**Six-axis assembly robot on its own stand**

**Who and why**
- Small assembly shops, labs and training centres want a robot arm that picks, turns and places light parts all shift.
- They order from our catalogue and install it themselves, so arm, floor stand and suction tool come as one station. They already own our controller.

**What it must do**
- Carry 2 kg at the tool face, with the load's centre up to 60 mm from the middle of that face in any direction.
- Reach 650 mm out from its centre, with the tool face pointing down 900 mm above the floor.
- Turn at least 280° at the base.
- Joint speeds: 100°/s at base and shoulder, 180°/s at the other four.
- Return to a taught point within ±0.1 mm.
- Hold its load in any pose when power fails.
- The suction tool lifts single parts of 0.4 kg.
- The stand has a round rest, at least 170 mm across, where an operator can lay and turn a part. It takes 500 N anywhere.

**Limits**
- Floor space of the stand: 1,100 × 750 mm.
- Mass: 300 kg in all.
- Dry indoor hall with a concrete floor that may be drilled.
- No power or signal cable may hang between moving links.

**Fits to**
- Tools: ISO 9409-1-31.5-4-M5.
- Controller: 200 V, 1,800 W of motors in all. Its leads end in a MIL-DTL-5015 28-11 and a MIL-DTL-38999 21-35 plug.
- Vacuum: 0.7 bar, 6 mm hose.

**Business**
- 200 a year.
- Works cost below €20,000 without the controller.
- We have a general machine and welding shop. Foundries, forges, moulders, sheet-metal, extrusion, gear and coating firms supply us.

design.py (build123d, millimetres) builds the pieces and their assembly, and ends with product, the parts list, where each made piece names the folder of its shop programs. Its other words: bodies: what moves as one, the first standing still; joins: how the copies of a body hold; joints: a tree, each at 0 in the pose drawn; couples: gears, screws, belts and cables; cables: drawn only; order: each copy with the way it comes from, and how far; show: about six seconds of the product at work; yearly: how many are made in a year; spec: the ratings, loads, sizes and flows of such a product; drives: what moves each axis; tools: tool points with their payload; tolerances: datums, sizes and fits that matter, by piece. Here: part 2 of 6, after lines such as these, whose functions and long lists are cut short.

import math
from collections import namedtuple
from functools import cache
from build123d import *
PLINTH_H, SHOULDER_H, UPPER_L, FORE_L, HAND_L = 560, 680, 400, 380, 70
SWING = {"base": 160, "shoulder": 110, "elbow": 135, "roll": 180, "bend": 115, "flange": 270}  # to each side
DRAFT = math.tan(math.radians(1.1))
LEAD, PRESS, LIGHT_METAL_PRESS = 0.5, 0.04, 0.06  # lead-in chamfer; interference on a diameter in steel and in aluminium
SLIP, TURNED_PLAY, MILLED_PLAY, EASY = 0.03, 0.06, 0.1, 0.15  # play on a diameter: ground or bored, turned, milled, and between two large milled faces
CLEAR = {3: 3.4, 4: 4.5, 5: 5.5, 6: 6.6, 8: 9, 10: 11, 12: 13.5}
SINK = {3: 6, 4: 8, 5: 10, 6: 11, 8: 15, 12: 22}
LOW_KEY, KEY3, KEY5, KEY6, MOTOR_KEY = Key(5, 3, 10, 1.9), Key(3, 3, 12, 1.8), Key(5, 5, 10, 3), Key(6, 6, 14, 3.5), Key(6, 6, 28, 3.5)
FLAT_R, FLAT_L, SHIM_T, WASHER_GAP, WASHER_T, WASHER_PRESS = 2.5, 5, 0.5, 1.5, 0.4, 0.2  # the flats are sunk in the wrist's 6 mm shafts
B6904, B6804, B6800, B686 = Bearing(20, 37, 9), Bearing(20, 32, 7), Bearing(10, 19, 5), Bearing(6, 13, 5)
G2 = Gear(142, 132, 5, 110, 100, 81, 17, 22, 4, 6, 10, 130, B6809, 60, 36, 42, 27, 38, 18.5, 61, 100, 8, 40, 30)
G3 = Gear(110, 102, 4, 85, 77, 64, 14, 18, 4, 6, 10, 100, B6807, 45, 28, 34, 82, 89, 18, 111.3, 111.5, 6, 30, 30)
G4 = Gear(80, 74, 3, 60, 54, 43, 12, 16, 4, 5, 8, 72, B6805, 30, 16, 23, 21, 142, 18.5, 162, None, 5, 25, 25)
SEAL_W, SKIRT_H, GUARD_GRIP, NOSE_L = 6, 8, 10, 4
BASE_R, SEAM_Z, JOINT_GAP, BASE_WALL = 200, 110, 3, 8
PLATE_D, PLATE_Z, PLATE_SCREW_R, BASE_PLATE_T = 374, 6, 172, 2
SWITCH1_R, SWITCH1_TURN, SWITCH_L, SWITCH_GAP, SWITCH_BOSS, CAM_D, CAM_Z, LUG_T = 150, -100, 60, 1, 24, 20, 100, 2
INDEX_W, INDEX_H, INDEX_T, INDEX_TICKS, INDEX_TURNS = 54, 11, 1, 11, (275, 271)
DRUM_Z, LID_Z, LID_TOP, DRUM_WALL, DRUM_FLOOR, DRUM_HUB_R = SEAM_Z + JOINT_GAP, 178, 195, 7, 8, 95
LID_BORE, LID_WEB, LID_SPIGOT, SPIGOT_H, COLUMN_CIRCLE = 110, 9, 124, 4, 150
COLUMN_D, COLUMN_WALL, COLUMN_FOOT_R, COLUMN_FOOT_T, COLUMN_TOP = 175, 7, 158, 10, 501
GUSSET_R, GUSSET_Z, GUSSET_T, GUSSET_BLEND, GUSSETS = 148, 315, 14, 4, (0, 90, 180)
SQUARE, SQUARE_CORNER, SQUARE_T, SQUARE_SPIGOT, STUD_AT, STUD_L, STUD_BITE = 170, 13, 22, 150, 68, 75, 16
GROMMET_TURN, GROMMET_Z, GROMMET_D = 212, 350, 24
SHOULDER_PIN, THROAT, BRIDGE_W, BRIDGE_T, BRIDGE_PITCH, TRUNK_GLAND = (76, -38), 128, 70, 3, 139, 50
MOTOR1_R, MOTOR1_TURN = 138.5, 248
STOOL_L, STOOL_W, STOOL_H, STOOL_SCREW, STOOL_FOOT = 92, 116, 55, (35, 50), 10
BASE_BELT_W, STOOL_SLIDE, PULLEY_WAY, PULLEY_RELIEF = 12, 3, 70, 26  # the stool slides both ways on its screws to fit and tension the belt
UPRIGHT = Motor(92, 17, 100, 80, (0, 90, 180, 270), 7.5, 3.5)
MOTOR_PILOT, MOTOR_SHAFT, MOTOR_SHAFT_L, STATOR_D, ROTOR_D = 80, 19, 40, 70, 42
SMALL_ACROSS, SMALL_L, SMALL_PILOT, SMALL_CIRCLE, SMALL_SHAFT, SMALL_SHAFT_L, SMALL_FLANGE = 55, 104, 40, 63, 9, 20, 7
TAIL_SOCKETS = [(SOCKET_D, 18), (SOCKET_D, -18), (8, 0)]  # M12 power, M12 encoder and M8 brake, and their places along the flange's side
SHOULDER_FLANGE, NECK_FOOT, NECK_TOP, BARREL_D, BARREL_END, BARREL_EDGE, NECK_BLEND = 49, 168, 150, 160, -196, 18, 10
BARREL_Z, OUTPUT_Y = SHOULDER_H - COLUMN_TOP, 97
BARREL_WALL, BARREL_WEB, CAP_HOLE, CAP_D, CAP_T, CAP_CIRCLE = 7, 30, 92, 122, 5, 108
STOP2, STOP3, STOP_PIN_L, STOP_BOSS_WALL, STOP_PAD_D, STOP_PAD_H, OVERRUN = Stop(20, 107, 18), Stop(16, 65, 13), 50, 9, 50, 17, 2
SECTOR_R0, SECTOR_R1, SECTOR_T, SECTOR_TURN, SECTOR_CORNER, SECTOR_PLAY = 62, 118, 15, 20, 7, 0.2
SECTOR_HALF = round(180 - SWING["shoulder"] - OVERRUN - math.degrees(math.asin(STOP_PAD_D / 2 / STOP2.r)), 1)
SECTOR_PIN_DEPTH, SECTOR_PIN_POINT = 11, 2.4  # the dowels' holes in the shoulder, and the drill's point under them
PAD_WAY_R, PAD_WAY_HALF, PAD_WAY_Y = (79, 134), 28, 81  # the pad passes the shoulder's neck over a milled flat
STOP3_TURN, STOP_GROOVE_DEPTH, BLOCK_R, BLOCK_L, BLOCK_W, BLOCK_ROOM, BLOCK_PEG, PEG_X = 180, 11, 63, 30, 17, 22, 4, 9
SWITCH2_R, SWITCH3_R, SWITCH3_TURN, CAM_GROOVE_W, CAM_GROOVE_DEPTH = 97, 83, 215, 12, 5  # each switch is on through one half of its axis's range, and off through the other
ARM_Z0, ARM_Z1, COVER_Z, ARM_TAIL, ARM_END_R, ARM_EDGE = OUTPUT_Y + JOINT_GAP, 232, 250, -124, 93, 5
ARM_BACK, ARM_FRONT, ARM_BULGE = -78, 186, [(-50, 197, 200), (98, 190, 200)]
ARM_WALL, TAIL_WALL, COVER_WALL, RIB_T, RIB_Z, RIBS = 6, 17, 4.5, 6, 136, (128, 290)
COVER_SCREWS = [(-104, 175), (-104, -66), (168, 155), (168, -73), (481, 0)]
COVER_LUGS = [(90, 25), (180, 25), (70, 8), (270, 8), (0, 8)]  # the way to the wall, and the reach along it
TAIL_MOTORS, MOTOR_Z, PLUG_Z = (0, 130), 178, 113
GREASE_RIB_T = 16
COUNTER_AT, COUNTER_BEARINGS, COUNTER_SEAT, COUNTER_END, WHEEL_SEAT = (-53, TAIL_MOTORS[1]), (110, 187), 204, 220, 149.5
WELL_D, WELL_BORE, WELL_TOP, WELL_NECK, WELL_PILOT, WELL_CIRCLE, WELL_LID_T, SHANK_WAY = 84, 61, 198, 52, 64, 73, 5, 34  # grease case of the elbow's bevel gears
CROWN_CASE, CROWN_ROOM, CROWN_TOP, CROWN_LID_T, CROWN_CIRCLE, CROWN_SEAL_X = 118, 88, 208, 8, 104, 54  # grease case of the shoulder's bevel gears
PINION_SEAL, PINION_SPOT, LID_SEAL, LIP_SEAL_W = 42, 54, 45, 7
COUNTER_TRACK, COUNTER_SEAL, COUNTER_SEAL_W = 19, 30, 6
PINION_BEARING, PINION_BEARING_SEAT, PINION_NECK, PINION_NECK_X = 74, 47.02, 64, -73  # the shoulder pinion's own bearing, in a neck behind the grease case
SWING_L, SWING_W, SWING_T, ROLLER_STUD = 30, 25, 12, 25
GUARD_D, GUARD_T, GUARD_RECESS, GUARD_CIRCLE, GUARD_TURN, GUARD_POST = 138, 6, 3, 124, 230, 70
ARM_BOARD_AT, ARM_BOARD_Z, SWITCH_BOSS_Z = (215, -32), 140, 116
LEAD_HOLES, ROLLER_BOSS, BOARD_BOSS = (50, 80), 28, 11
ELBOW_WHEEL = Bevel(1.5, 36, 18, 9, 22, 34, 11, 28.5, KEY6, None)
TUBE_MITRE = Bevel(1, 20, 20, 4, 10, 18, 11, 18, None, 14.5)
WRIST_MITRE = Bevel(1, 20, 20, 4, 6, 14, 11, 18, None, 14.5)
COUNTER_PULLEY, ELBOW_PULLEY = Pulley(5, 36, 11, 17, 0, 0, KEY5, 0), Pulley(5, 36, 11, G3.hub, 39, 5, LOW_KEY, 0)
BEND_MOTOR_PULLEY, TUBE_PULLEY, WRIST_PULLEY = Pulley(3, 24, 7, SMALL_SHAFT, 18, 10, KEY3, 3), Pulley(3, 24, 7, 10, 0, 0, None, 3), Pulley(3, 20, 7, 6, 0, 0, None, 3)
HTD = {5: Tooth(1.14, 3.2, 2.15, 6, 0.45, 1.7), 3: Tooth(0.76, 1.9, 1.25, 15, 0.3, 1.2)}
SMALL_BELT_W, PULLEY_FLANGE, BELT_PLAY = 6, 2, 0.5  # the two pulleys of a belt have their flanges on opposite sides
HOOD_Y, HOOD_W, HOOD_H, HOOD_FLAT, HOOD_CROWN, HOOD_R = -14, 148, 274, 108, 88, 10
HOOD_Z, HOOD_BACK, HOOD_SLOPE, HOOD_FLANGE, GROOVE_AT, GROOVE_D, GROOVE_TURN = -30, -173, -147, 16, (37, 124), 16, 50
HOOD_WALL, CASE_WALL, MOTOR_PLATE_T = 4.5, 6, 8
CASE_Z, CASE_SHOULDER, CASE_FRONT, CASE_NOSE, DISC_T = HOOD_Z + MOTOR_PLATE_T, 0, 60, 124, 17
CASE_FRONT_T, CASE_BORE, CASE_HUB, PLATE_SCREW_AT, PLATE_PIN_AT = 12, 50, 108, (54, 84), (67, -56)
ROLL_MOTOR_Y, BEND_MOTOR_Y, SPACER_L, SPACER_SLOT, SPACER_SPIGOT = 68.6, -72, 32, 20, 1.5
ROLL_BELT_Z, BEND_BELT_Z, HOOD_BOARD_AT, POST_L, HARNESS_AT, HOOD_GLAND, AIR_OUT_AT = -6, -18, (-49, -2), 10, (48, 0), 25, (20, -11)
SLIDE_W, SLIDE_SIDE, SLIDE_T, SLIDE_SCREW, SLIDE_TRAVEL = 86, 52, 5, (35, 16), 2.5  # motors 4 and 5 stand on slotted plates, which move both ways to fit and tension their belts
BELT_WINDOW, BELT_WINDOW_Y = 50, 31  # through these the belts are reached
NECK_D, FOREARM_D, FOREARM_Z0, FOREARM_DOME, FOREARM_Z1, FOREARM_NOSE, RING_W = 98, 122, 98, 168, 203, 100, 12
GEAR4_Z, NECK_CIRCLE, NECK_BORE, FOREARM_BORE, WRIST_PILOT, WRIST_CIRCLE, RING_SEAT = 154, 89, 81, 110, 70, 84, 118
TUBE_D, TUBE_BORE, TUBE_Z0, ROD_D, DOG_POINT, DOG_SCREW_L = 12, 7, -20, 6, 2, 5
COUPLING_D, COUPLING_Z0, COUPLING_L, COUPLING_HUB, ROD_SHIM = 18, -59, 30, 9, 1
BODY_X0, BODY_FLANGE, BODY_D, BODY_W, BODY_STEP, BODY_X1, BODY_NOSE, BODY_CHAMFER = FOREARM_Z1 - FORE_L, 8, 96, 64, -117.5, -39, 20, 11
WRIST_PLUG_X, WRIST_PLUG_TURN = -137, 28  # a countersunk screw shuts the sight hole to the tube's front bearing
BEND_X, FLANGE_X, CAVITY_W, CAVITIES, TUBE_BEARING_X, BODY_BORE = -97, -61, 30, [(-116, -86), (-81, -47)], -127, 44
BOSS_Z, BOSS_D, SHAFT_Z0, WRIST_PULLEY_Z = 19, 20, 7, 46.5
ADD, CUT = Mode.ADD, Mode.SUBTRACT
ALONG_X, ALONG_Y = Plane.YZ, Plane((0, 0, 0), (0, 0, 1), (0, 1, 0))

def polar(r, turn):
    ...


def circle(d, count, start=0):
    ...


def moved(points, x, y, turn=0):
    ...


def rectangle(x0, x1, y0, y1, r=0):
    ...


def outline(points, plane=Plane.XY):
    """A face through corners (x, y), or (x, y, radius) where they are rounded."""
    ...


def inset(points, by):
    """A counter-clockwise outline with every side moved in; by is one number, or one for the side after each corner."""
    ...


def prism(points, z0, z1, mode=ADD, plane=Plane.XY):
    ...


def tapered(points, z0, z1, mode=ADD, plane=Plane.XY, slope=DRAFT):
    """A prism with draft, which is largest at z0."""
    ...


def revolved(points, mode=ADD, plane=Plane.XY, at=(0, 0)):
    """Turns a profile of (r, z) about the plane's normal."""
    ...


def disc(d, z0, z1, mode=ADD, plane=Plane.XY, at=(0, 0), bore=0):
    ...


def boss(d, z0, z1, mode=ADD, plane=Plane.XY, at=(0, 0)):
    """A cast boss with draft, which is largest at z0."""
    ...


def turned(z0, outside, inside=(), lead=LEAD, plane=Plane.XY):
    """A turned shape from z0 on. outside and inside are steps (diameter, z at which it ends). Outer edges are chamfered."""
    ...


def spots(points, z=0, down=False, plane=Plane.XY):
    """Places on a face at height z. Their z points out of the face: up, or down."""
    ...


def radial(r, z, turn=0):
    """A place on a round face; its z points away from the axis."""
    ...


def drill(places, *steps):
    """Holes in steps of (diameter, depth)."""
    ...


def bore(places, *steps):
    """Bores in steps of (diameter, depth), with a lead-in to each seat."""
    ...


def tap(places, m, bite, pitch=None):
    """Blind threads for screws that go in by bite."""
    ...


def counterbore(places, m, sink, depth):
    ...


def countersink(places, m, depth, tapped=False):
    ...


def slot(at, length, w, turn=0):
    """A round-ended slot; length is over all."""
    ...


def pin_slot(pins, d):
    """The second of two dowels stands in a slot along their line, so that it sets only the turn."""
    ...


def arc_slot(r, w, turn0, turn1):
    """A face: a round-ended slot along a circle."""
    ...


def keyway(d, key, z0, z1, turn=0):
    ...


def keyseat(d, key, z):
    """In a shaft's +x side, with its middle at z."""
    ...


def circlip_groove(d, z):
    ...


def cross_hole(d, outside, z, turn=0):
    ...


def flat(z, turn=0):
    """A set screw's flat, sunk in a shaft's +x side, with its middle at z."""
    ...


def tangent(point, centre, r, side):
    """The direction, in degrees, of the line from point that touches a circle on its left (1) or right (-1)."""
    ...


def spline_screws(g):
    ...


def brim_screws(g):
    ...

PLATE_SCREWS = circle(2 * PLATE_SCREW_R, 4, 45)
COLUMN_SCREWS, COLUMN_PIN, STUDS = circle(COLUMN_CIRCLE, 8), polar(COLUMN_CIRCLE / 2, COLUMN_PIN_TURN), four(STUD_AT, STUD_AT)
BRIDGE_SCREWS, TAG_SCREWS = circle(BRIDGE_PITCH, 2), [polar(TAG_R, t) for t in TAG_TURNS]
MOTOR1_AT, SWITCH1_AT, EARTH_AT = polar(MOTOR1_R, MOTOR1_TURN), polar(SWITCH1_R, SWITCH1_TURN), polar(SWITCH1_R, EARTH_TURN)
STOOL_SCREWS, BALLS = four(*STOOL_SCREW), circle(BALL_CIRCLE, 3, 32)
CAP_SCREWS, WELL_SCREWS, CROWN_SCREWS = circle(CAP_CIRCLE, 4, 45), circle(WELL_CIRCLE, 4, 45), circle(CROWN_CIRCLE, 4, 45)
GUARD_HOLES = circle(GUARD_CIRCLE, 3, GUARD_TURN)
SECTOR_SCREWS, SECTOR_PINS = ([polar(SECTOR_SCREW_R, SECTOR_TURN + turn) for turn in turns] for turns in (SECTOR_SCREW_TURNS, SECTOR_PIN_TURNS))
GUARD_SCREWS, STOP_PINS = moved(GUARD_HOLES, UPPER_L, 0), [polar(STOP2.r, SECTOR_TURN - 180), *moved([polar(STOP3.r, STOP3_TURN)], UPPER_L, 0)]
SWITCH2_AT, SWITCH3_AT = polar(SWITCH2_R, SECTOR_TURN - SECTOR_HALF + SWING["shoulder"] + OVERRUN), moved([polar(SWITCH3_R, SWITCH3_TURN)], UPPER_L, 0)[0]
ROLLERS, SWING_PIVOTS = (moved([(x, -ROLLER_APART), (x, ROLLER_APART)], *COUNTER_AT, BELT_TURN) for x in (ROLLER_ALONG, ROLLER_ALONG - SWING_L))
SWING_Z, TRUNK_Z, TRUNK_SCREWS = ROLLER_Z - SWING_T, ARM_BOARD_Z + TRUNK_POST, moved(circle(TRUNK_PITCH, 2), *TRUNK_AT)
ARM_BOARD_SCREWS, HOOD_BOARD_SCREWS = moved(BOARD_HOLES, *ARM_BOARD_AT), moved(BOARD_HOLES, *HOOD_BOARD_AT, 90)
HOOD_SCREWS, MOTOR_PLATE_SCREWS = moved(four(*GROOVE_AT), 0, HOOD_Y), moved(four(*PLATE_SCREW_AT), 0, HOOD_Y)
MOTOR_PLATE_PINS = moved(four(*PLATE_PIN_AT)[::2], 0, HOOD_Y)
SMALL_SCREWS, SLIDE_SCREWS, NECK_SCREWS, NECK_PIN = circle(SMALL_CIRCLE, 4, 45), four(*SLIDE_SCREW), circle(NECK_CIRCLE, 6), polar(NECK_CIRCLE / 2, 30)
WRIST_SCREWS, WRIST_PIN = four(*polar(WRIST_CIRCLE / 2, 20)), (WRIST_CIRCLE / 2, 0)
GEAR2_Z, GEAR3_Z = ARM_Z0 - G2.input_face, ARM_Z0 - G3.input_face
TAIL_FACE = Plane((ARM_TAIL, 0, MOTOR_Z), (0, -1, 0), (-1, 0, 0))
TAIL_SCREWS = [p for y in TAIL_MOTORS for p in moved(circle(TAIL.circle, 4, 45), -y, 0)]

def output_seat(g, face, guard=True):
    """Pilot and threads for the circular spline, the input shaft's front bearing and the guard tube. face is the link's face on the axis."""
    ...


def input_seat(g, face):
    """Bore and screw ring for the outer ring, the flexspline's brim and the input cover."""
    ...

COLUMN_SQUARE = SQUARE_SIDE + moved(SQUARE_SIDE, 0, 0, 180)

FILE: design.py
SHOULDER_SQUARE = moved(COLUMN_SQUARE, 0, 0, 90)
STOOL_NOTCH = moved(rectangle(-STOOL_L / 2 - STOOL_SLIDE - 0.5, STOOL_L / 2, -STOOL_W / 2 - 2, STOOL_W / 2 + 2, 9), *MOTOR1_AT, MOTOR1_TURN)


def column_body():
    r, foot, under = COLUMN_D / 2, LID_TOP + COLUMN_FOOT_T, COLUMN_TOP - SQUARE_T
    rib = lambda x, t, top: outline([(-t / 2, foot - 2), (t / 2, foot - 2), (t / 2, top, 3), (-t / 2, top, 3)], ALONG_X.offset(x))
    with BuildPart() as gusset:
        loft([rib(r - 4, GUSSET_T, GUSSET_Z + 7), rib(GUSSET_R, GUSSET_T - 4, foot + 3)], ruled=True)
    with BuildPart() as tube:
        disc(COLUMN_D, foot - 2, under - 1)
        add([Rot(0, 0, turn) * gusset.part for turn in GUSSETS])
        fillet([e for e in tube.edges(Select.NEW) if e.bounding_box().max.Z > foot], GUSSET_BLEND)
    with BuildPart() as body:
        prism(COLUMN_SQUARE, under - 3, COLUMN_TOP)
        revolved([(r - 5, under - 3.5), (SQUARE, under + 4), (SQUARE, under - 5), (r - 5, under - 5)], CUT)
        add(tube.part)
        revolved([(0, LID_TOP), (COLUMN_FOOT_R, LID_TOP), (COLUMN_FOOT_R - 3, foot, 4), (r, foot + 5, 7), (r, foot + 20), (0, foot + 20)])
        turned(COLUMN_TOP - 2, [(SQUARE_SPIGOT - EASY, COLUMN_TOP + SPIGOT_H)])
    return body.part


def column_room():
    r, foot, top = COLUMN_D / 2 - COLUMN_WALL, LID_SPIGOT / 2 - 3, THROAT / 2
    with BuildPart() as room:
        revolved([(0, LID_TOP - 1), (foot, LID_TOP - 1), (foot, LID_TOP + 28, 8), (r, LID_TOP + 55, 20), (r, COLUMN_TOP - 55, 20), (top, COLUMN_TOP - 25, 20), (top, COLUMN_TOP + SPIGOT_H + 1), (0, COLUMN_TOP + SPIGOT_H + 1)])
    return room.part


def make_column():
    body, room = column_body(), column_room()
    with BuildPart() as column:
        add(body)
        add(room, mode=CUT)
        prism(STOOL_NOTCH, LID_TOP - 1, LID_TOP + 30, CUT)
        bore(spots([(0, 0)], LID_TOP, True), (LID_SPIGOT, SPIGOT_H + 1))
        tap(spots(COLUMN_SCREWS, LID_TOP, True), 8, 16)
        drill(spots(STUDS, COLUMN_TOP), (10, SQUARE_T + 3))
        drill(spots([COLUMN_PIN], LID_TOP, True) + spots([SHOULDER_PIN], COLUMN_TOP), (8, 14))
        tap(spots(BRIDGE_SCREWS, COLUMN_TOP + SPIGOT_H), 4, 9)
        drill([radial(COLUMN_D / 2 + 1, GROMMET_Z, GROMMET_TURN)], (GROMMET_D, COLUMN_WALL + 4))
    return column.part


def make_cable_bridge():
    """Holds the harness in a gland at the column's top, between the lengths that twist with axes 1 and 2."""
    with BuildPart() as bridge:
        disc(SQUARE_SPIGOT - 1, 0, BRIDGE_T)
        prism(rectangle(-SQUARE, SQUARE, -BRIDGE_W / 2, BRIDGE_W / 2), 0, BRIDGE_T, Mode.INTERSECT)
        drill(spots([(0, 0)], BRIDGE_T), (TRUNK_GLAND + 0.5, BRIDGE_T))
        drill(spots(BRIDGE_SCREWS, BRIDGE_T), (CLEAR[4], BRIDGE_T))
    return bridge.part


# ======== Shoulder
BARREL = Plane((0, 0, BARREL_Z), (0, 0, 1), (0, 1, 0))


def shoulder_body():
    r = BARREL_D / 2
    with BuildPart() as body:
        revolved([(0, BARREL_END), (r, BARREL_END, BARREL_EDGE), (r, OUTPUT_Y), (0, OUTPUT_Y)], plane=BARREL)
        revolved([(0, SHOULDER_FLANGE), (NECK_FOOT / 2, SHOULDER_FLANGE), (NECK_FOOT / 2 - 1, BARREL_Z - r, 60), (NECK_TOP / 2 - 7, BARREL_Z), (0, BARREL_Z)])
        fillet(body.edges(Select.NEW), NECK_BLEND)
        prism(SHOULDER_SQUARE, 0, SHOULDER_FLANGE)
    return body.part


def shoulder_room():
    r, neck = BARREL_D / 2 - BARREL_WALL, SQUARE_SPIGOT / 2 - 3
    with BuildPart() as room:
        revolved([(0, BARREL_END + 14), (r, BARREL_END + 14, 10), (r, OUTPUT_Y - BARREL_WEB, 6), (0, OUTPUT_Y - BARREL_WEB)], plane=BARREL)
        revolved([(0, -1), (neck, -1), (neck, BARREL_Z - r - 10, 60), (neck - 14, BARREL_Z), (0, BARREL_Z)])
    return room.part


def fan(r0, r1, turn, half, play=0):
    """A face: a part of a ring, with rounded corners."""
    with BuildSketch(mode=Mode.PRIVATE) as shape:
        Circle(r1 + play)
        Circle(r0 - play, mode=CUT)
        corners = [(0, 0), polar(3 * r1, -half), polar(3 * r1, half)]
        add(outline(moved(inset(corners, -play), 0, 0, turn)), mode=Mode.INTERSECT)
        fillet(shape.vertices(), SECTOR_CORNER)
    return shape.face()


SECTOR, SECTOR_SEAT = (fan(SECTOR_R0, SECTOR_R1, SECTOR_TURN, SECTOR_HALF, play) for play in (0, SECTOR_PLAY))
SECTOR_Z, PAD_WAY = OUTPUT_Y - SECTOR_T, fan(*PAD_WAY_R, 180, PAD_WAY_HALF)


def make_stop_sector():
    """Let into the top of the barrel's end and dowelled. Its two ends stop axis 2, and its face is the cam of the reference switch."""
    with BuildPart() as plate:
        extrude(SECTOR, SECTOR_T, dir=(0, 0, 1))
        countersink(spots(SECTOR_SCREWS, SECTOR_T), 6, SECTOR_T)
        drill(spots(SECTOR_PINS, SECTOR_T), (8, SECTOR_T))
    return plate.part


def make_shoulder():
    body, room = shoulder_body(), shoulder_room()
    with BuildPart() as shoulder:
        add(body)
        add(room, mode=CUT)
        bore(spots([(0, 0)], 0, True), (SQUARE_SPIGOT, SPIGOT_H + BRIDGE_T + 5))
        drill(spots([SHOULDER_PIN], 0, True), (8, 14))
        drill(spots(STUDS, 0, True), (CLEAR[10], SHOULDER_FLANGE))
        output_seat(G2, spots([(0, 0)], OUTPUT_Y, plane=BARREL)[0])
        extrude(BARREL.offset(SECTOR_Z) * SECTOR_SEAT, SECTOR_T, dir=BARREL.z_dir, mode=CUT)
        extrude(BARREL.offset(PAD_WAY_Y) * PAD_WAY, OUTPUT_Y - PAD_WAY_Y, dir=BARREL.z_dir, mode=CUT)
        tap(spots(SECTOR_SCREWS, SECTOR_Z, plane=BARREL), 6, 10)
        for at in SECTOR_PINS:
            revolved([(0, SECTOR_Z), (4, SECTOR_Z), (4, SECTOR_Z - SECTOR_PIN_DEPTH), (0, SECTOR_Z - SECTOR_PIN_DEPTH - SECTOR_PIN_POINT)], CUT, BARREL, at)
        bore(spots([(0, 0)], BARREL_END, True, BARREL), (CAP_HOLE, 16))
        tap(spots(CAP_SCREWS, BARREL_END, True, BARREL), 4, 7)
    return shoulder.part


# ======== Upper arm and its cover
def arm_outline(tail):
    """Tail, straight back, round elbow end, and the front's bulge over the second motor."""
    tip, back, front = UPPER_L + ARM_END_R, (ARM_TAIL, ARM_BACK), ARM_BULGE[-1]
    reach = lambda p, side: p[1] + (tip - p[0]) * math.tan(math.radians(tangent(p, (UPPER_L, 0), ARM_END_R, side)))
    on = lambda p, q: p[1] + (tail - p[0]) * (q[1] - p[1]) / (q[0] - p[0])
    end = (tip, reach(back, -1), ARM_END_R)
    return [(tail, on(back, end), 8), end, (tip, reach(front, 1), ARM_END_R), *ARM_BULGE[::-1], (tail, on((ARM_TAIL, ARM_FRONT), ARM_BULGE[0]), 8)]


ARM_CAST = arm_outline(ARM_TAIL - 5)
ARM_RINGS = [(G2, GEAR2_Z, (0, 0)), (G3, GEAR3_Z, (UPPER_L, 0))]
WELL_FLOOR, POST_Z = COUNTER_BEARINGS[0] + B6904.w + 1, GEAR3_Z + G3.heads
ARM_STOPS = list(zip((STOP2, STOP3), STOP_PINS))


def arm_body():
    with BuildPart() as body:
        tapered(ARM_CAST, ARM_Z1, ARM_Z0)
        fillet(body.edges().group_by(Axis.Z)[0], ARM_EDGE)
    return body.part


def arm_room():
    """The inside, with its bosses and ribs."""
    floor = ARM_Z0 + ARM_WALL
    with BuildPart() as room:
        tapered(inset(ARM_CAST, [ARM_WALL] * 5 + [TAIL_WALL + 4]), ARM_Z1 + 1, floor)
        fillet(room.edges().group_by(Axis.Z)[0], 1.9)
        for x in RIBS:
            tapered(rectangle(x - RIB_T / 2, x + RIB_T / 2, -100, 200), floor - 1, RIB_Z, CUT)
        tapered(rectangle(0, UPPER_L, 20 - RIB_T / 2, 20 + RIB_T / 2), floor - 1, RIB_Z - 8, CUT)
        tapered(rectangle(UPPER_L + G3.outside / 2, UPPER_L + ARM_END_R, -GREASE_RIB_T / 2, GREASE_RIB_T / 2), floor - 1, PLUG_Z + 8, CUT)  # carries the grease way
        for g, z, at in ARM_RINGS:
            boss(g.ring_boss, floor - 1, z + g.heads, CUT, at=at)
        boss(WELL_D + 2 * (WELL_TOP - floor) * DRAFT, floor - 1, WELL_TOP, CUT, at=COUNTER_AT)
        tapered(moved(rectangle(ARM_TAIL - COUNTER_AT[0], 0, -WELL_NECK / 2, WELL_NECK / 2), *COUNTER_AT), floor - 1, WELL_TOP, CUT)
        boss(WELL_BORE, WELL_TOP, WELL_FLOOR, at=COUNTER_AT)
        disc(PINION_NECK, ARM_TAIL, PINION_NECK_X, CUT, ALONG_X, (TAIL_MOTORS[0], MOTOR_Z))
        tapered(rectangle(ARM_TAIL, PINION_NECK_X - 2, -RIB_T, RIB_T), floor - 1, MOTOR_Z, CUT)
        for stop, at in ARM_STOPS:
            boss(stop.d + 2 * STOP_BOSS_WALL, floor - 1, ARM_Z0 + STOP_PIN_L - stop.out + 6, CUT, at=at)
        for at in GUARD_SCREWS:
            boss(BOARD_BOSS + 2, floor - 1, POST_Z, CUT, at=at)
        for at in SWING_PIVOTS:
            boss(ROLLER_BOSS, floor - 1, SWING_Z, CUT, at=at)
        for at in ARM_BOARD_SCREWS + TRUNK_SCREWS:
            boss(BOARD_BOSS, floor - 1, ARM_BOARD_Z, CUT, at=at)
        for at in (SWITCH2_AT, SWITCH3_AT):
            boss(SWITCH_BOSS, floor - 1, SWITCH_BOSS_Z, CUT, at=at)
        for at, (turn, wide) in zip(COVER_SCREWS, COVER_LUGS):
            tapered(moved(rectangle(-8, 25, -8, wide, 7), *at, turn), ARM_Z1 + 2, floor - 1, CUT)
    return room.part


PLUG = Pos(UPPER_L, 0, 0) * radial(ARM_END_R - 3, PLUG_Z)


def make_upper_arm():
    body, room = arm_body(), arm_room()
    with BuildPart() as arm:
        add(body)
        add(room, mode=CUT)
        prism(rectangle(ARM_TAIL - 10, ARM_TAIL, -100, 200), ARM_Z0 - 1, ARM_Z1 + 1, CUT)
        for g, _, at in ARM_RINGS:
            input_seat(g, spots([at], ARM_Z0, True)[0])
        bore(spots([COUNTER_AT], WELL_TOP), (WELL_PILOT, 4))
        bore(spots([COUNTER_AT], WELL_FLOOR), (B6904.seat, B6904.w + 1 + SHIM_T), (B6904.outside - 7, B6904.w + 3))
        tap(spots(moved(WELL_SCREWS, *COUNTER_AT), WELL_TOP), 4, 7)
        bore(spots([(-y, 0) for y in TAIL_MOTORS], plane=TAIL_FACE), (MOTOR_PILOT, 4))
        bore(spots([(-TAIL_MOTORS[0], 0)], -4, plane=TAIL_FACE), (PINION_BEARING_SEAT, PINION_NECK_X - ARM_TAIL - 4))  # bored in line with the motor's pilot
        drill(spots([(-TAIL_MOTORS[1], 0)], plane=TAIL_FACE), (SHANK_WAY, COUNTER_AT[0] - ARM_TAIL - 20))
        tap(spots(TAIL_SCREWS, plane=TAIL_FACE), 6, 8)
        for d, z in TAIL_SOCKETS:
            bore(spots([(-y, z) for y in LEAD_HOLES], plane=TAIL_FACE), (d + 1, TAIL_WALL + 3))
        for stop, at in ARM_STOPS:
            bore(spots([at], ARM_Z0, True), (stop.seat, STOP_PIN_L - stop.out))
        tap(spots(GUARD_SCREWS, POST_Z), 5, 8)
        tap(spots(COVER_SCREWS, ARM_Z1), 5, 9)
        tap(spots(SWING_PIVOTS, SWING_Z), 8, 13)
        tap(spots(TRUNK_SCREWS, ARM_BOARD_Z), 5, 8)
        tap(spots(ARM_BOARD_SCREWS, ARM_BOARD_Z), 3, 6.5)
        drill(spots([SWITCH2_AT, SWITCH3_AT], SWITCH_BOSS_Z), (8, SWITCH_BOSS_Z - ARM_Z0))  # M8 x 1
        drill([PLUG * Pos(0, 0, 3)], (14, 3), (8, 16), (6.8, ARM_END_R - G3.outside / 2 + 1))  # grease way to the groove of the elbow's crossed roller bearing
    return arm.part


def cover_body():
    with BuildPart() as body:
        tapered(arm_outline(ARM_TAIL), ARM_Z1, COVER_Z, slope=2 * DRAFT)
        fillet(body.edges().group_by(Axis.Z)[-1], ARM_EDGE)
    return body.part


def cover_room():
    with BuildPart() as room:
        tapered(inset(arm_outline(ARM_TAIL), ARM_WALL), ARM_Z1 - 1, COVER_Z - COVER_WALL, slope=2 * DRAFT)
        fillet(room.edges().group_by(Axis.Z)[-1], 1.9)
        for at in COVER_SCREWS:
            boss(20, COVER_Z, ARM_Z1 - 2, CUT, at=at)
    return room.part


def make_arm_cover():
    body, room = cover_body(), cover_room()
    with BuildPart() as cover:
        add(body)
        add(room, mode=CUT)
        bore(spots(COVER_SCREWS, COVER_Z), (SINK[5], 7), (CLEAR[5], COVER_Z - ARM_Z1))
    return cover.part


# ======== Elbow housing and hood
def octagon(w, h, side, crown, r, y=0):
    half = [(crown / 2, -h / 2), (w / 2, -side / 2), (w / 2, side / 2), (crown / 2, h / 2)]
    return [(px, py + y, r) for px, py in half + [(-px, -py) for px, py in half]]


HOOD_OUTLINE = octagon(HOOD_W, HOOD_H, HOOD_FLAT, HOOD_CROWN, HOOD_R, HOOD_Y)
CASE_OUTLINE = octagon(CASE_NOSE, CASE_NOSE, CASE_NOSE / 2, CASE_NOSE / 2, 3 * HOOD_R)
DISC_X, DISC_R = OUTPUT_Y - DISC_T, ARM_END_R - 2


def case_body():
    waist = inset(HOOD_OUTLINE, (CASE_Z - CASE_SHOULDER) * DRAFT)
    with BuildPart() as body:
        loft([outline(HOOD_OUTLINE, Plane.XY.offset(CASE_Z)), outline(waist, Plane.XY.offset(CASE_SHOULDER)), outline(CASE_OUTLINE, Plane.XY.offset(CASE_FRONT))], ruled=True)
        with BuildPart():
            revolved([(0, 30), (CASE_HUB / 2, 30), (CASE_HUB / 2, DISC_X - 12), (CASE_HUB / 2 + 25, DISC_X + 2), (0, DISC_X + 2)], plane=ALONG_X)
            prism(rectangle(0, 100, -100, 100), -100, CASE_Z, CUT)
        with BuildPart():
            disc(2 * DISC_R, DISC_X - 1, OUTPUT_Y, plane=ALONG_X)
            prism([(DISC_X + 100 * DRAFT, -100), (OUTPUT_Y, -100), (OUTPUT_Y, 100), (DISC_X + 100 * DRAFT, 100), (DISC_X, 0)], -100, 100, Mode.INTERSECT, Plane.XZ)
    return body.part


def case_room():
    """The belt room."""
    rear, front = inset(HOOD_OUTLINE, CASE_WALL), CASE_FRONT - CASE_FRONT_T
    with BuildPart() as room:
        loft([outline(rear, Plane.XY.offset(CASE_Z - 1)), outline(inset(rear, 0.5), Plane.XY.offset(CASE_SHOULDER - 2)), outline(inset(CASE_OUTLINE, 2), Plane.XY.offset(front))], ruled=True)
        for at in MOTOR_PLATE_SCREWS + MOTOR_PLATE_PINS:
            boss(18, CASE_FRONT, CASE_Z - 2, CUT, at=at)
        disc(G3.bearing.outside + 14, OUTPUT_Y - 28, DISC_X, CUT, ALONG_X)
    return room.part

AIR_OUT = spots([AIR_OUT_AT], 1 - HOOD_W / 2, True, ALONG_X)[0]
ELBOW_STOP = SWING["elbow"] + OVERRUN
BLOCK_TURN = ELBOW_STOP + math.degrees(math.asin((BLOCK_L + STOP3.d) / 2 / STOP3.r))
BLOCKS = [  # x points away from the pin
    ALONG_X.location * Rot(0, 0, 90 + STOP3_TURN + way * BLOCK_TURN) * Pos(BLOCK_R, 0, OUTPUT_Y - STOP_GROOVE_DEPTH) * Rot(0, 0, 90 * way) for way in (1, -1)
]
PEGS = [block * Pos(PEG_X, 0, 0) for block in BLOCKS]
ELBOW_GROOVES = [  # for the stop pin, for the reference switch, and for the buffer blocks with room to bulge; with their depths
    (ALONG_X.offset(OUTPUT_Y) * arc_slot(STOP3.r, STOP3.d + 2, 90 + STOP3_TURN - ELBOW_STOP - 8, 90 + STOP3_TURN + ELBOW_STOP + 8), STOP_GROOVE_DEPTH),
    (ALONG_X.offset(OUTPUT_Y) * arc_slot(SWITCH3_R, CAM_GROOVE_W, 90 + SWITCH3_TURN, 90 + SWITCH3_TURN + ELBOW_STOP + 3), CAM_GROOVE_DEPTH),
    *[(block * outline(rectangle(-BLOCK_L / 2 - 4, BLOCK_L / 2, -BLOCK_ROOM / 2, BLOCK_ROOM / 2, 4.5), Plane.XY.offset(STOP_GROOVE_DEPTH)), STOP_GROOVE_DEPTH) for block in BLOCKS],
]


def make_elbow_housing():
    body, room = case_body(), case_room()
    with BuildPart() as housing:
        add(body)
        add(room, mode=CUT)
        output_seat(G3, spots([(0, 0)], OUTPUT_Y, plane=ALONG_X)[0])
        drill(spots([(0, 0)], OUTPUT_Y, plane=ALONG_X), (G3.guard, 40))
        for groove, depth in ELBOW_GROOVES:
            extrude(groove, depth, dir=(-1, 0, 0), mode=CUT)
        drill(PEGS, (BLOCK_PEG, 8))
        bore(spots([(0, 0)], CASE_FRONT), (NECK_D, G4.pilot), (CASE_BORE, CASE_FRONT_T + 1))
        drill(spots(NECK_SCREWS, CASE_FRONT), (CLEAR[4], CASE_FRONT_T + 1))
        drill(spots([NECK_PIN], CASE_FRONT), (4, CASE_FRONT_T + 1))
        tap(spots(MOTOR_PLATE_SCREWS, CASE_Z, True), 5, 9)
        drill(spots(MOTOR_PLATE_PINS, CASE_Z, True), (5, 11))
        drill([AIR_OUT * Pos(0, 0, 2)], (15, 2), (10, 10))  # M10 x 1
    return housing.part


def hood_shape(wall):
    """The hood's outside, or the room that lies a wall within it."""
    back = [(HOOD_Y - HOOD_H, 2 * HOOD_SLOPE - HOOD_BACK + (HOOD_SLOPE - HOOD_BACK) * HOOD_FLAT / (HOOD_H - HOOD_FLAT)), (HOOD_Y - HOOD_FLAT / 2, HOOD_BACK, 20)]
    side = back + [(2 * HOOD_Y - p[0], *p[1:]) for p in back[::-1]] + [(HOOD_Y + HOOD_H, 50), (HOOD_Y - HOOD_H, 50)]
    with BuildPart() as shape:
        tapered(inset(HOOD_OUTLINE, wall), HOOD_Z + bool(wall), HOOD_BACK - 5)
        prism(inset(side, wall), -HOOD_W, HOOD_W, Mode.INTERSECT, ALONG_X)
        fillet([e for e in shape.edges() if e.bounding_box().max.Z < HOOD_SLOPE + 15 and e.bounding_box().size.X < HOOD_W - 40], 7 - wall)
        for (x, y), turn in zip(HOOD_SCREWS, (GROOVE_TURN, 180 - GROOVE_TURN, 180 + GROOVE_TURN, -GROOVE_TURN)):
            r = GROOVE_D / 2 + wall + 1
            tapered(moved(rectangle(-r, 40, -r, r, r - 0.5), x, y, turn), HOOD_BACK - 5, HOOD_Z + 2 if wall else HOOD_Z - HOOD_FLANGE, CUT)
    return shape.part


def make_hood():
    body, room = hood_shape(0), hood_shape(HOOD_WALL)
    with BuildPart() as hood:
        add(body)
        add(room, mode=CUT)
        drill(spots(HOOD_SCREWS, HOOD_Z), (CLEAR[5], HOOD_FLANGE + 1))
    return hood.part


# ======== Joint pieces of axes 1 to 4
def input_shaft_blank(g):
    """Hollow shaft: front bearing between a snap ring and a shoulder, cam and its collar, rear bearing, and the seat of a pulley or gear."""
    b, inside = g.bearing, [(g.bore, g.top - B6800.w), (B6800.seat, g.top)] if g is G4 else [(g.bore, g.top)]
    rear = [(b.journal, g.seat - 0.5)] if g is G3 else [(b.journal, g.rear + b.w + 1), (b.d - 0.5, g.seat)]  # the elbow's pulley bears on the inner ring
    with BuildPart() as shaft:
        turned(g.tip, [(b.journal, -g.spline_w), (b.d + 3, g.cam_ends[0]), (g.cam + g.wave + 0.6, g.cam_ends[1]), (g.cam + 4, 1), (b.d + 3, g.rear), *rear, (g.hub - SLIP, g.top)], inside)
    return shaft.part


def cam_outline(g, play=0):
    return Wire([Edge.make_ellipse((g.cam + g.wave + play) / 2, (g.cam - g.wave + play) / 2)])


def make_input_shaft(g):
    """The cam is finish-milled, since the shop grinds only rounds."""
    blank, (z0, z1) = input_shaft_blank(g), g.cam_ends
    with BuildPart() as shaft:
        add(blank)
        extrude(Pos(0, 0, z0) * Face(Wire.make_circle(g.cam), [cam_outline(g)]), z1 - z0, dir=(0, 0, 1), mode=CUT)
        circlip_groove(g.bearing.d, g.snap_z - 0.1)
        keyseat(g.hub, LOW_KEY, g.key_z)
        if g is not G4:
            circlip_groove(g.hub, g.seat + g.grip)
    return shaft.part


def input_cover_blank(g):
    """The rear bearing floats in it under a wave washer. On axis 2 it goes on as the grease case of the bevel gears."""
    b, lip = g.bearing, g.cover_lip + 2
    top = CROWN_TOP - GEAR2_Z if g is G2 else lip
    inside = [(b.outside + 1, g.rear - 1)] * (g is G3) + [(b.seat, g.cover_lip), (b.outside - 3, lip)] + [(CROWN_ROOM, top)] * (g is G2)
    with BuildPart() as cover:
        turned(g.cover - g.lip, [(g.cover_pilot - SLIP, g.cover), (g.outside - SLIP, g.floor), (CROWN_CASE if g is G2 else b.outside + 10, top)], inside)
    return cover.part


PINION_SEAT = radial(CROWN_SEAL_X, MOTOR_Z - GEAR2_Z, 180)


def make_input_cover(g):
    blank = input_cover_blank(g)
    with BuildPart() as cover:
        add(blank)
        drill(spots(brim_screws(g), g.floor), (CLEAR[g.m], g.cover_t))
        if g is G2:
            drill([PINION_SEAT * Pos(0, 0, 6)], (PINION_SPOT, 6))
            bore([PINION_SEAT], (PINION_SEAL, LIP_SEAL_W))
            drill([PINION_SEAT], (SHANK_WAY, 20))
            tap(spots(CROWN_SCREWS, CROWN_TOP - GEAR2_Z), 5, 12)
    return cover.part


def make_guard_tube(g):
    """Stands still inside the input shaft and keeps the harness off it. That of axis 2 is steel, hardened and ground for the lid's seal."""
    collar = g.tip - 3
    with BuildPart() as tube:
        turned(collar - GUARD_GRIP, [(g.guard + LIGHT_METAL_PRESS, collar), (g.guard + 5, collar + 2), (g.guard, g.guard_top)], [(g.guard - 4, g.guard_top)])
    return tube.part


# ======== Drive of axis 1
MOTOR1_Z = LID_TOP + STOOL_H
STOOL_OUTLINE = rectangle(-STOOL_L / 2, STOOL_L / 2, -STOOL_W / 2, STOOL_W / 2, 8)
STOOL_CORNERS = [moved(rectangle(-16, 16, -14, 14, 6.5), x + math.copysign(9 - STOOL_SLIDE, x), y + math.copysign(7, y)) for x, y in STOOL_SCREWS]
STOOL_SLOTS = [slot(at, CLEAR[6] + 2 * STOOL_SLIDE, CLEAR[6]) for at in STOOL_SCREWS]


def make_motor_stool():
    """Lifts motor 1 above the lid; x points away from the column."""
    with BuildPart() as stool:
        prism(STOOL_OUTLINE, 0, STOOL_H)
        for corner in STOOL_CORNERS:
            prism(corner, STOOL_FOOT, STOOL_H, CUT)
        bore(spots([(0, 0)], STOOL_H), (MOTOR_PILOT, STOOL_H))
        tap(spots(circle(UPRIGHT.circle, 4, 45), STOOL_H), 6, 8)
        for shape in STOOL_SLOTS:
            prism(shape, 0, STOOL_FOOT, CUT)
    return stool.part


def make_base_plate():
    with BuildPart() as plate:
        disc(PLATE_D, 0, BASE_PLATE_T)
        drill(spots(PLATE_SCREWS, BASE_PLATE_T), (CLEAR[4], BASE_PLATE_T))
    return plate.part


INDEX_R, INDEX_STEP, ENGRAVED = BASE_R - 1.5, 4.5, 0.3
TICKS = [((k - INDEX_TICKS // 2) * INDEX_STEP, 3 if k % 5 == 0 else 0) for k in range(INDEX_TICKS)]  # place and upper end


def make_index_plate():
    """One half of the zero scale of axis 1, rolled to the drum; the origin is the middle of its back."""
    span, middle = math.degrees(INDEX_W / (INDEX_R + INDEX_T / 2)), (-INDEX_R, 0, 0)
    with BuildPart() as plate:
        side = Plane(middle, (*polar(1, -span / 2), 0), (*polar(1, -span / 2 - 90), 0))
        revolve(outline(rectangle(INDEX_R, INDEX_R + INDEX_T, -INDEX_H / 2, INDEX_H / 2), side), Axis(middle, (0, 0, 1)), span)
        for along, top in TICKS:
            prism(moved(rectangle(INDEX_R + INDEX_T - ENGRAVED, INDEX_R + 2, -0.1, 0.1), -INDEX_R, 0, along * span / INDEX_W), -INDEX_H / 2 + 1, top, CUT)
    return plate.part


# ======== Shoulder cap, gear case lids, countershaft and pulleys
def make_shoulder_cap():
    with BuildPart() as cap:
        turned(-SPIGOT_H, [(CAP_HOLE - 0.1, 0), (CAP_D, CAP_T)])
        countersink(spots(CAP_SCREWS, CAP_T), 4, CAP_T)
    return cap.part


CROWN_LID_TOP, LID_SEAL_Z, GUARD_Z = CROWN_TOP + CROWN_LID_T, CROWN_TOP - 5, POST_Z + GUARD_POST


def make_crown_lid():
    """Shuts the shoulder's grease case. Its seal runs on the guard tube, and the harness leaves over its rounded mouth."""
    spigot, r, way, seal, top = (CROWN_ROOM - TURNED_PLAY) / 2, CROWN_CASE / 2, G2.guard / 2 - 2, LID_SEAL_Z + LIP_SEAL_W, CROWN_LID_TOP
    with BuildPart() as lid:
        revolved([
            (LID_SEAL / 2 + LEAD, LID_SEAL_Z), (spigot - LEAD, LID_SEAL_Z), (spigot, LID_SEAL_Z + LEAD), (spigot, CROWN_TOP), (r, CROWN_TOP), (r, top - LEAD), (r - LEAD, top),
            (way, top, 3), (way, seal + 2), (way + 3, seal + 2), (way + 3, seal), (LID_SEAL / 2, seal), (LID_SEAL / 2, LID_SEAL_Z + LEAD),
        ])
        drill(spots(CROWN_SCREWS, top), (CLEAR[5], CROWN_LID_T))
    return lid.part


def make_well_lid():
    """Shuts the elbow's grease case with a lip seal, and holds the countershaft's upper bearing under a wave washer."""
    b, low, top = B6804, COUNTER_BEARINGS[1], WELL_TOP + WELL_LID_T
    with BuildPart() as lid:
        turned(low, [(b.outside + 3, low + 4), (b.outside + 8, WELL_TOP - 3), (WELL_PILOT - SLIP, WELL_TOP), (WELL_D, top)],
               [(b.seat, low + b.w + WASHER_GAP), (COUNTER_TRACK + 5, top - COUNTER_SEAL_W), (COUNTER_SEAL, top)])
        countersink(spots(WELL_SCREWS, top), 4, WELL_LID_T)
    return lid.part


def make_pulley_guard():
    """Covers the elbow's pulley. The harness leaves over its rounded mouth, slides on it in a slack turn, and is clipped to its first screw."""
    r, way, shaft = GUARD_D / 2, G3.guard / 2 - 2, G3.hub / 2 + 8
    with BuildPart() as guard:
        revolved([(shaft, 0), (r, 0), (r, GUARD_T, 2), (way, GUARD_T, 2.5), (way, GUARD_RECESS), (shaft, GUARD_RECESS)])
        drill(spots(GUARD_HOLES[:1], GUARD_T), (CLEAR[5], GUARD_T))
        countersink(spots(GUARD_HOLES[1:], GUARD_T), 5, GUARD_T)
    return guard.part


# The countershaft's seats: diameter, key, and where the hub begins and ends
COUNTER_HUBS = [(ELBOW_WHEEL.bore, ELBOW_WHEEL.key, WHEEL_SEAT, MOTOR_Z - ELBOW_WHEEL.hub0), (COUNTER_PULLEY.bore, COUNTER_PULLEY.key, COUNTER_SEAT, COUNTER_SEAT + COUNTER_PULLEY.w + PULLEY_FLANGE)]


def countershaft_blank():
    (low, high), b = COUNTER_BEARINGS, B6904
    with BuildPart() as shaft:
        turned(low, [(b.journal, low + b.w), (b.d + 5, WHEEL_SEAT), (ELBOW_WHEEL.bore - SLIP, high), (B6804.journal, high + B6804.w + 1), (COUNTER_TRACK, COUNTER_SEAT), (COUNTER_PULLEY.bore - SLIP, COUNTER_END)])
    return shaft.part


def make_countershaft():
    """The gears' thrust and a wave washer both keep it down on a shim under its lower bearing. Neither outer ring is bonded, so it lifts out whole for another shim."""
    blank = countershaft_blank()
    with BuildPart() as shaft:
        add(blank)
        for d, key, z0, z1 in COUNTER_HUBS:
            keyseat(d, key, (z0 + z1) / 2)
            circlip_groove(d, z1)
    return shaft.part


def make_roller_arm():
    """Carries a guide roller. The two swing out about their screws to leave the elbow belt 2.4 mm slack, and in to take up 4 mm."""
    with BuildPart() as arm:
        prism(rectangle(-SWING_W / 2, SWING_L + SWING_W / 2, -SWING_W / 2, SWING_W / 2), 0, SWING_T)
        drill(spots([(0, 0)], SWING_T), (CLEAR[8], SWING_T))
        drill(spots([(SWING_L, 0)], SWING_T), (12, SWING_T))
    return arm.part


def pulley_d(p):
    return p.pitch * p.teeth / math.pi - HTD[p.pitch].pitch_line


def pulley_screw_z(p):
    """The height of its set screw."""
    return -PULLEY_FLANGE - p.hub_l + min(p.hub_l / 2, 17) if p.hub else (SMALL_BELT_W + BELT_PLAY) / 2


def pulley_screw_turns(p):
    """Opposite a key, on a flat, or in both ends of the tube's cross hole."""
    return () if not p.m else (180,) if p.key else (0, 180) if p is TUBE_PULLEY else (0,)


def groove_turns(p):
    """A set screw goes in through a tooth."""
    return [360 * (k + 0.5 * bool(p.m)) / p.teeth for k in range(p.teeth)]


def pulley_teeth(p):
    """The HTD outline: round-bottomed grooves with flared flanks, between rounded tips."""
    t, r = HTD[p.pitch], pulley_d(p) / 2
    flank = math.radians(t.flank)
    apex = r - t.depth + t.groove / 2 * (1 - 1 / math.sin(flank))
    half = math.degrees(flank - math.asin(apex * math.sin(flank) / r))
    return [corner for turn in groove_turns(p) for corner in ((*polar(r, turn - half), t.tip), (*polar(apex, turn), t.groove / 2), (*polar(r, turn + half), t.tip))]


def pulley_blank(p, over=4):
    """A hub longer than the motor's shaft is relieved beyond it."""
    back, d = -PULLEY_FLANGE - p.hub_l, pulley_d(p)
    inside = [(p.bore, back + MOTOR_SHAFT_L - 4), (PULLEY_RELIEF, p.w)] if p.hub_l > MOTOR_SHAFT_L else [(p.bore, p.w)]
    with BuildPart() as blank:
        turned(back, [(p.hub, -PULLEY_FLANGE)] * bool(p.hub) + [(d + over, p.w)], inside, lead=0.3)
    return blank.part


def make_pulley(p):
    """HTD pulley: teeth from z = 0 up, a flange under them, and the hub under that. The keyway is on +x."""
    blank, d = pulley_blank(p), pulley_d(p)
    with BuildPart() as pulley:
        add(blank)
        extrude(Face(Wire.make_circle(d), [outline(pulley_teeth(p)).outer_wire()]), p.w, dir=(0, 0, 1), mode=CUT)
        if p.key:
            keyway(p.bore, p.key, -PULLEY_FLANGE - p.hub_l, p.w)
        for turn in pulley_screw_turns(p):
            drill([radial((p.hub or d) / 2, pulley_screw_z(p), turn)], (p.m, (p.hub or d) / 2))
    return pulley.part


# ======== Wrist motors' plate, neck and forearm
BELT_MOTORS = [(0, ROLL_MOTOR_Y), (0, BEND_MOTOR_Y)]
BELT_WINDOWS = [rectangle(-BELT_WINDOW / 2, BELT_WINDOW / 2, *sorted((math.copysign(BELT_WINDOW_Y, y), y + math.copysign(BELT_WINDOW / 2, y))), 3) for _, y in BELT_MOTORS]
SLIDE_THREADS = [p for at in BELT_MOTORS for p in moved(SLIDE_SCREWS, *at)]
MOTOR_PLATE_SLOT = pin_slot(MOTOR_PLATE_PINS, 5)


def make_motor_plate():
    with BuildPart() as plate:
        prism(HOOD_OUTLINE, HOOD_Z, CASE_Z)
        for window in BELT_WINDOWS:
            prism(window, HOOD_Z, CASE_Z, CUT)
        bore(spots([(0, 0)], HOOD_Z, True), (SMALL_PILOT, SPACER_SPIGOT + 0.5), (B686.seat, MOTOR_PLATE_T))  # the rod's rear bearing floats here
        drill(spots([HARNESS_AT], HOOD_Z, True), (HOOD_GLAND, MOTOR_PLATE_T))  # M25 x 1.5
        drill(spots(SMALL_SCREWS, HOOD_Z, True), (4, MOTOR_PLATE_T))
        drill(spots(HOOD_SCREWS + SLIDE_THREADS + MOTOR_PLATE_PINS[:1], HOOD_Z, True), (5, MOTOR_PLATE_T))
        prism(MOTOR_PLATE_SLOT, HOOD_Z, CASE_Z, CUT)
        drill(spots(HOOD_BOARD_SCREWS, HOOD_Z, True), (3, MOTOR_PLATE_T))
        counterbore(spots(MOTOR_PLATE_SCREWS, HOOD_Z, True), 5, 5, MOTOR_PLATE_T)
    return plate.part


def slide_blank():
    with BuildPart() as blank:
        prism(octagon(SLIDE_W, SMALL_ACROSS, SLIDE_SIDE, SMALL_ACROSS, 3), 0, SLIDE_T)
        drill(spots([(0, 0)], SLIDE_T), (SMALL_PILOT + 0.3, SLIDE_T))
        for at in SLIDE_SCREWS:
            prism(slot(at, CLEAR[5] + 2 * SLIDE_TRAVEL, CLEAR[5], 90), 0, SLIDE_T, CUT)
    return blank.part


def make_motor_slide():
    """Carries motor 4 or 5."""
    blank = slide_blank()
    with BuildPart() as slide:
        add(blank)
        drill(spots(SMALL_SCREWS, SLIDE_T), (4, SLIDE_T))
    return slide.part


SPACER_OUTLINE = rectangle(-SMALL_ACROSS / 2, SMALL_ACROSS / 2, -SMALL_ACROSS / 2, SMALL_ACROSS / 2, 3)
SPACER_WINDOW, SPACER_SILL = rectangle(0, SMALL_ACROSS / 2 + 8, -SPACER_SLOT / 2, SPACER_SLOT / 2), 4.5


def make_motor_spacer():
    """Sets motor 6 back, with a slot to reach the coupling."""
    with BuildPart() as spacer:
        prism(SPACER_OUTLINE, 0, SPACER_L)
        disc(SMALL_PILOT - MILLED_PLAY, SPACER_L, SPACER_L + SPACER_SPIGOT)
        bore(spots([(0, 0)], 0, True), (SMALL_PILOT, 4), (SMALL_PILOT - 8, SPACER_L + SPACER_SPIGOT))
        prism(SPACER_WINDOW, SPACER_SILL, SPACER_L + SPACER_SPIGOT, CUT)
        drill(spots(SMALL_SCREWS, 0, True), (CLEAR[4], SPACER_L))
    return spacer.part


NECK_Z0, NECK_Z1, FOREARM_WEB = CASE_FRONT - G4.pilot, GEAR4_Z - G4.input_face, GEAR4_Z - G4.output_face


def make_neck():
    with BuildPart() as neck:
        turned(NECK_Z0, [(NECK_D - TURNED_PLAY, NECK_Z1)], [(NECK_BORE, GEAR4_Z - G4.heads), (G4.brim_circle - 10, GEAR4_Z - G4.floor), (G4.recess, NECK_Z1)])
        drill(spots(brim_screws(G4), GEAR4_Z - G4.floor), (CLEAR[G4.m], G4.link_t))
        tap(spots(NECK_SCREWS, NECK_Z0, True), 4, 7)
        drill(spots([NECK_PIN], NECK_Z0, True), (4, 8))
    return neck.part


def make_forearm():
    """A bell over the neck, screwed to the roll gear's circular spline; its nose carries the wrist."""
    r, ring, b = FOREARM_D / 2, FOREARM_Z0 + RING_W, G4.bearing
    seat = FOREARM_WEB + G4.pilot + b.w
    with BuildPart() as forearm:
        revolved([
            (FOREARM_BORE / 2, FOREARM_Z0), (RING_SEAT / 2 - LEAD, FOREARM_Z0), (RING_SEAT / 2 + PRESS, FOREARM_Z0 + LEAD), (RING_SEAT / 2 + PRESS, ring), (r, ring),
            (r, FOREARM_DOME + 12, 45), (FOREARM_NOSE / 2, FOREARM_Z1), (WRIST_PILOT / 2 + LEAD, FOREARM_Z1), (WRIST_PILOT / 2, FOREARM_Z1 - LEAD),
            (WRIST_PILOT / 2, seat + 4), (b.outside / 2 - 1.5, seat + 4), (b.outside / 2 - 1.5, FOREARM_WEB), (FOREARM_BORE / 2, FOREARM_WEB),
        ])
        bore(spots([(0, 0)], FOREARM_WEB, True), (G4.spline_recess, G4.pilot), (b.seat, G4.pilot + b.w))
        drill(spots(spline_screws(G4), seat + 4), (G4.m, b.w + 4))
        tap(spots(WRIST_SCREWS, FOREARM_Z1), 5, 8)
        drill(spots([WRIST_PIN], FOREARM_Z1), (5, 10))
    return forearm.part


def make_index_ring():
    with BuildPart() as ring:
        turned(0, [(FOREARM_D + 3, RING_W)], [(RING_SEAT, RING_W)])
    return ring.part


TUBE_Z1, ROD_Z0, ROD_Z1 = FORE_L + BEND_X - SHAFT_Z0, COUPLING_Z0 + COUPLING_L - COUPLING_HUB, FORE_L + FLANGE_X - SHAFT_Z0
TUBE_PULLEY_Z = BEND_BELT_Z + SMALL_BELT_W + BELT_PLAY
TUBE_HOLES = (TUBE_PULLEY_Z - pulley_screw_z(TUBE_PULLEY), FORE_L + BEND_X - TUBE_MITRE.screw)
ROD_FLATS, ROD_END, ROD_SHIM_Z = (ROD_Z0 + COUPLING_HUB / 2, FORE_L + FLANGE_X - WRIST_MITRE.screw), ROD_D - 0.04, FORE_L + FLANGE_X - WRIST_MITRE.hub1 - ROD_SHIM
ROD_NOSE_Z, ROD_TAIL_Z = ROD_SHIM_Z + ROD_SHIM / 2, CASE_Z + 1


def make_tube_shaft():
    """Drives axis 5; two dog-point screws of each hub stand in its cross holes. The rod of axis 6 runs free through it."""
    rear, front = GEAR4_Z - G4.top + B6800.w, FORE_L + TUBE_BEARING_X
    with BuildPart() as tube:
        turned(TUBE_Z0, [(B6800.d - SLIP, rear), (TUBE_D, front), (B6800.journal, front + B6800.w + 1), (B6800.d - SLIP, TUBE_Z1)], [(TUBE_BORE, TUBE_Z1)], lead=0.3)
        for z in TUBE_HOLES:
            cross_hole(DOG_POINT, B6800.d, z)
    return tube.part


def make_drive_rod():
    """Coupling and mitre gear are set on its flats. The flanged bearing at its nose locates it; the rear one slides on its ground tail, is bonded there, and floats in the motor plate."""
    with BuildPart() as rod:
        turned(ROD_Z0, [(ROD_END, ROD_TAIL_Z), (ROD_D, ROD_NOSE_Z), (ROD_END, ROD_Z1)])
        for z in ROD_FLATS:
            flat(z, 180)
    return rod.part


# ======== Wrist
BODY_FLATS_X = BODY_X0 + BODY_FLANGE
GEAR_ROOMS = [rectangle(*ends, -CAVITY_W / 2, CAVITY_W / 2, 7) for ends in CAVITIES]
WRIST_PLUG = Pos(WRIST_PLUG_X, 0, 0) * Rot(-WRIST_PLUG_TURN, 0, 0) * Pos(0, 0, BODY_D / 2)


def wrist_blank():
    with BuildPart() as blank:
        turned(BODY_X0 - SPIGOT_H, [(WRIST_PILOT - TURNED_PLAY, BODY_X0), (FOREARM_NOSE, BODY_FLATS_X), (BODY_D, BODY_X1)],
               [(BODY_BORE, TUBE_BEARING_X - 1), (B6800.seat, TUBE_BEARING_X + B6800.w), (B6800.outside - 3, CAVITIES[0][0] + 3), (B686.seat, CAVITIES[1][0] + 3), (0, BODY_X1)], plane=ALONG_X)
    return blank.part
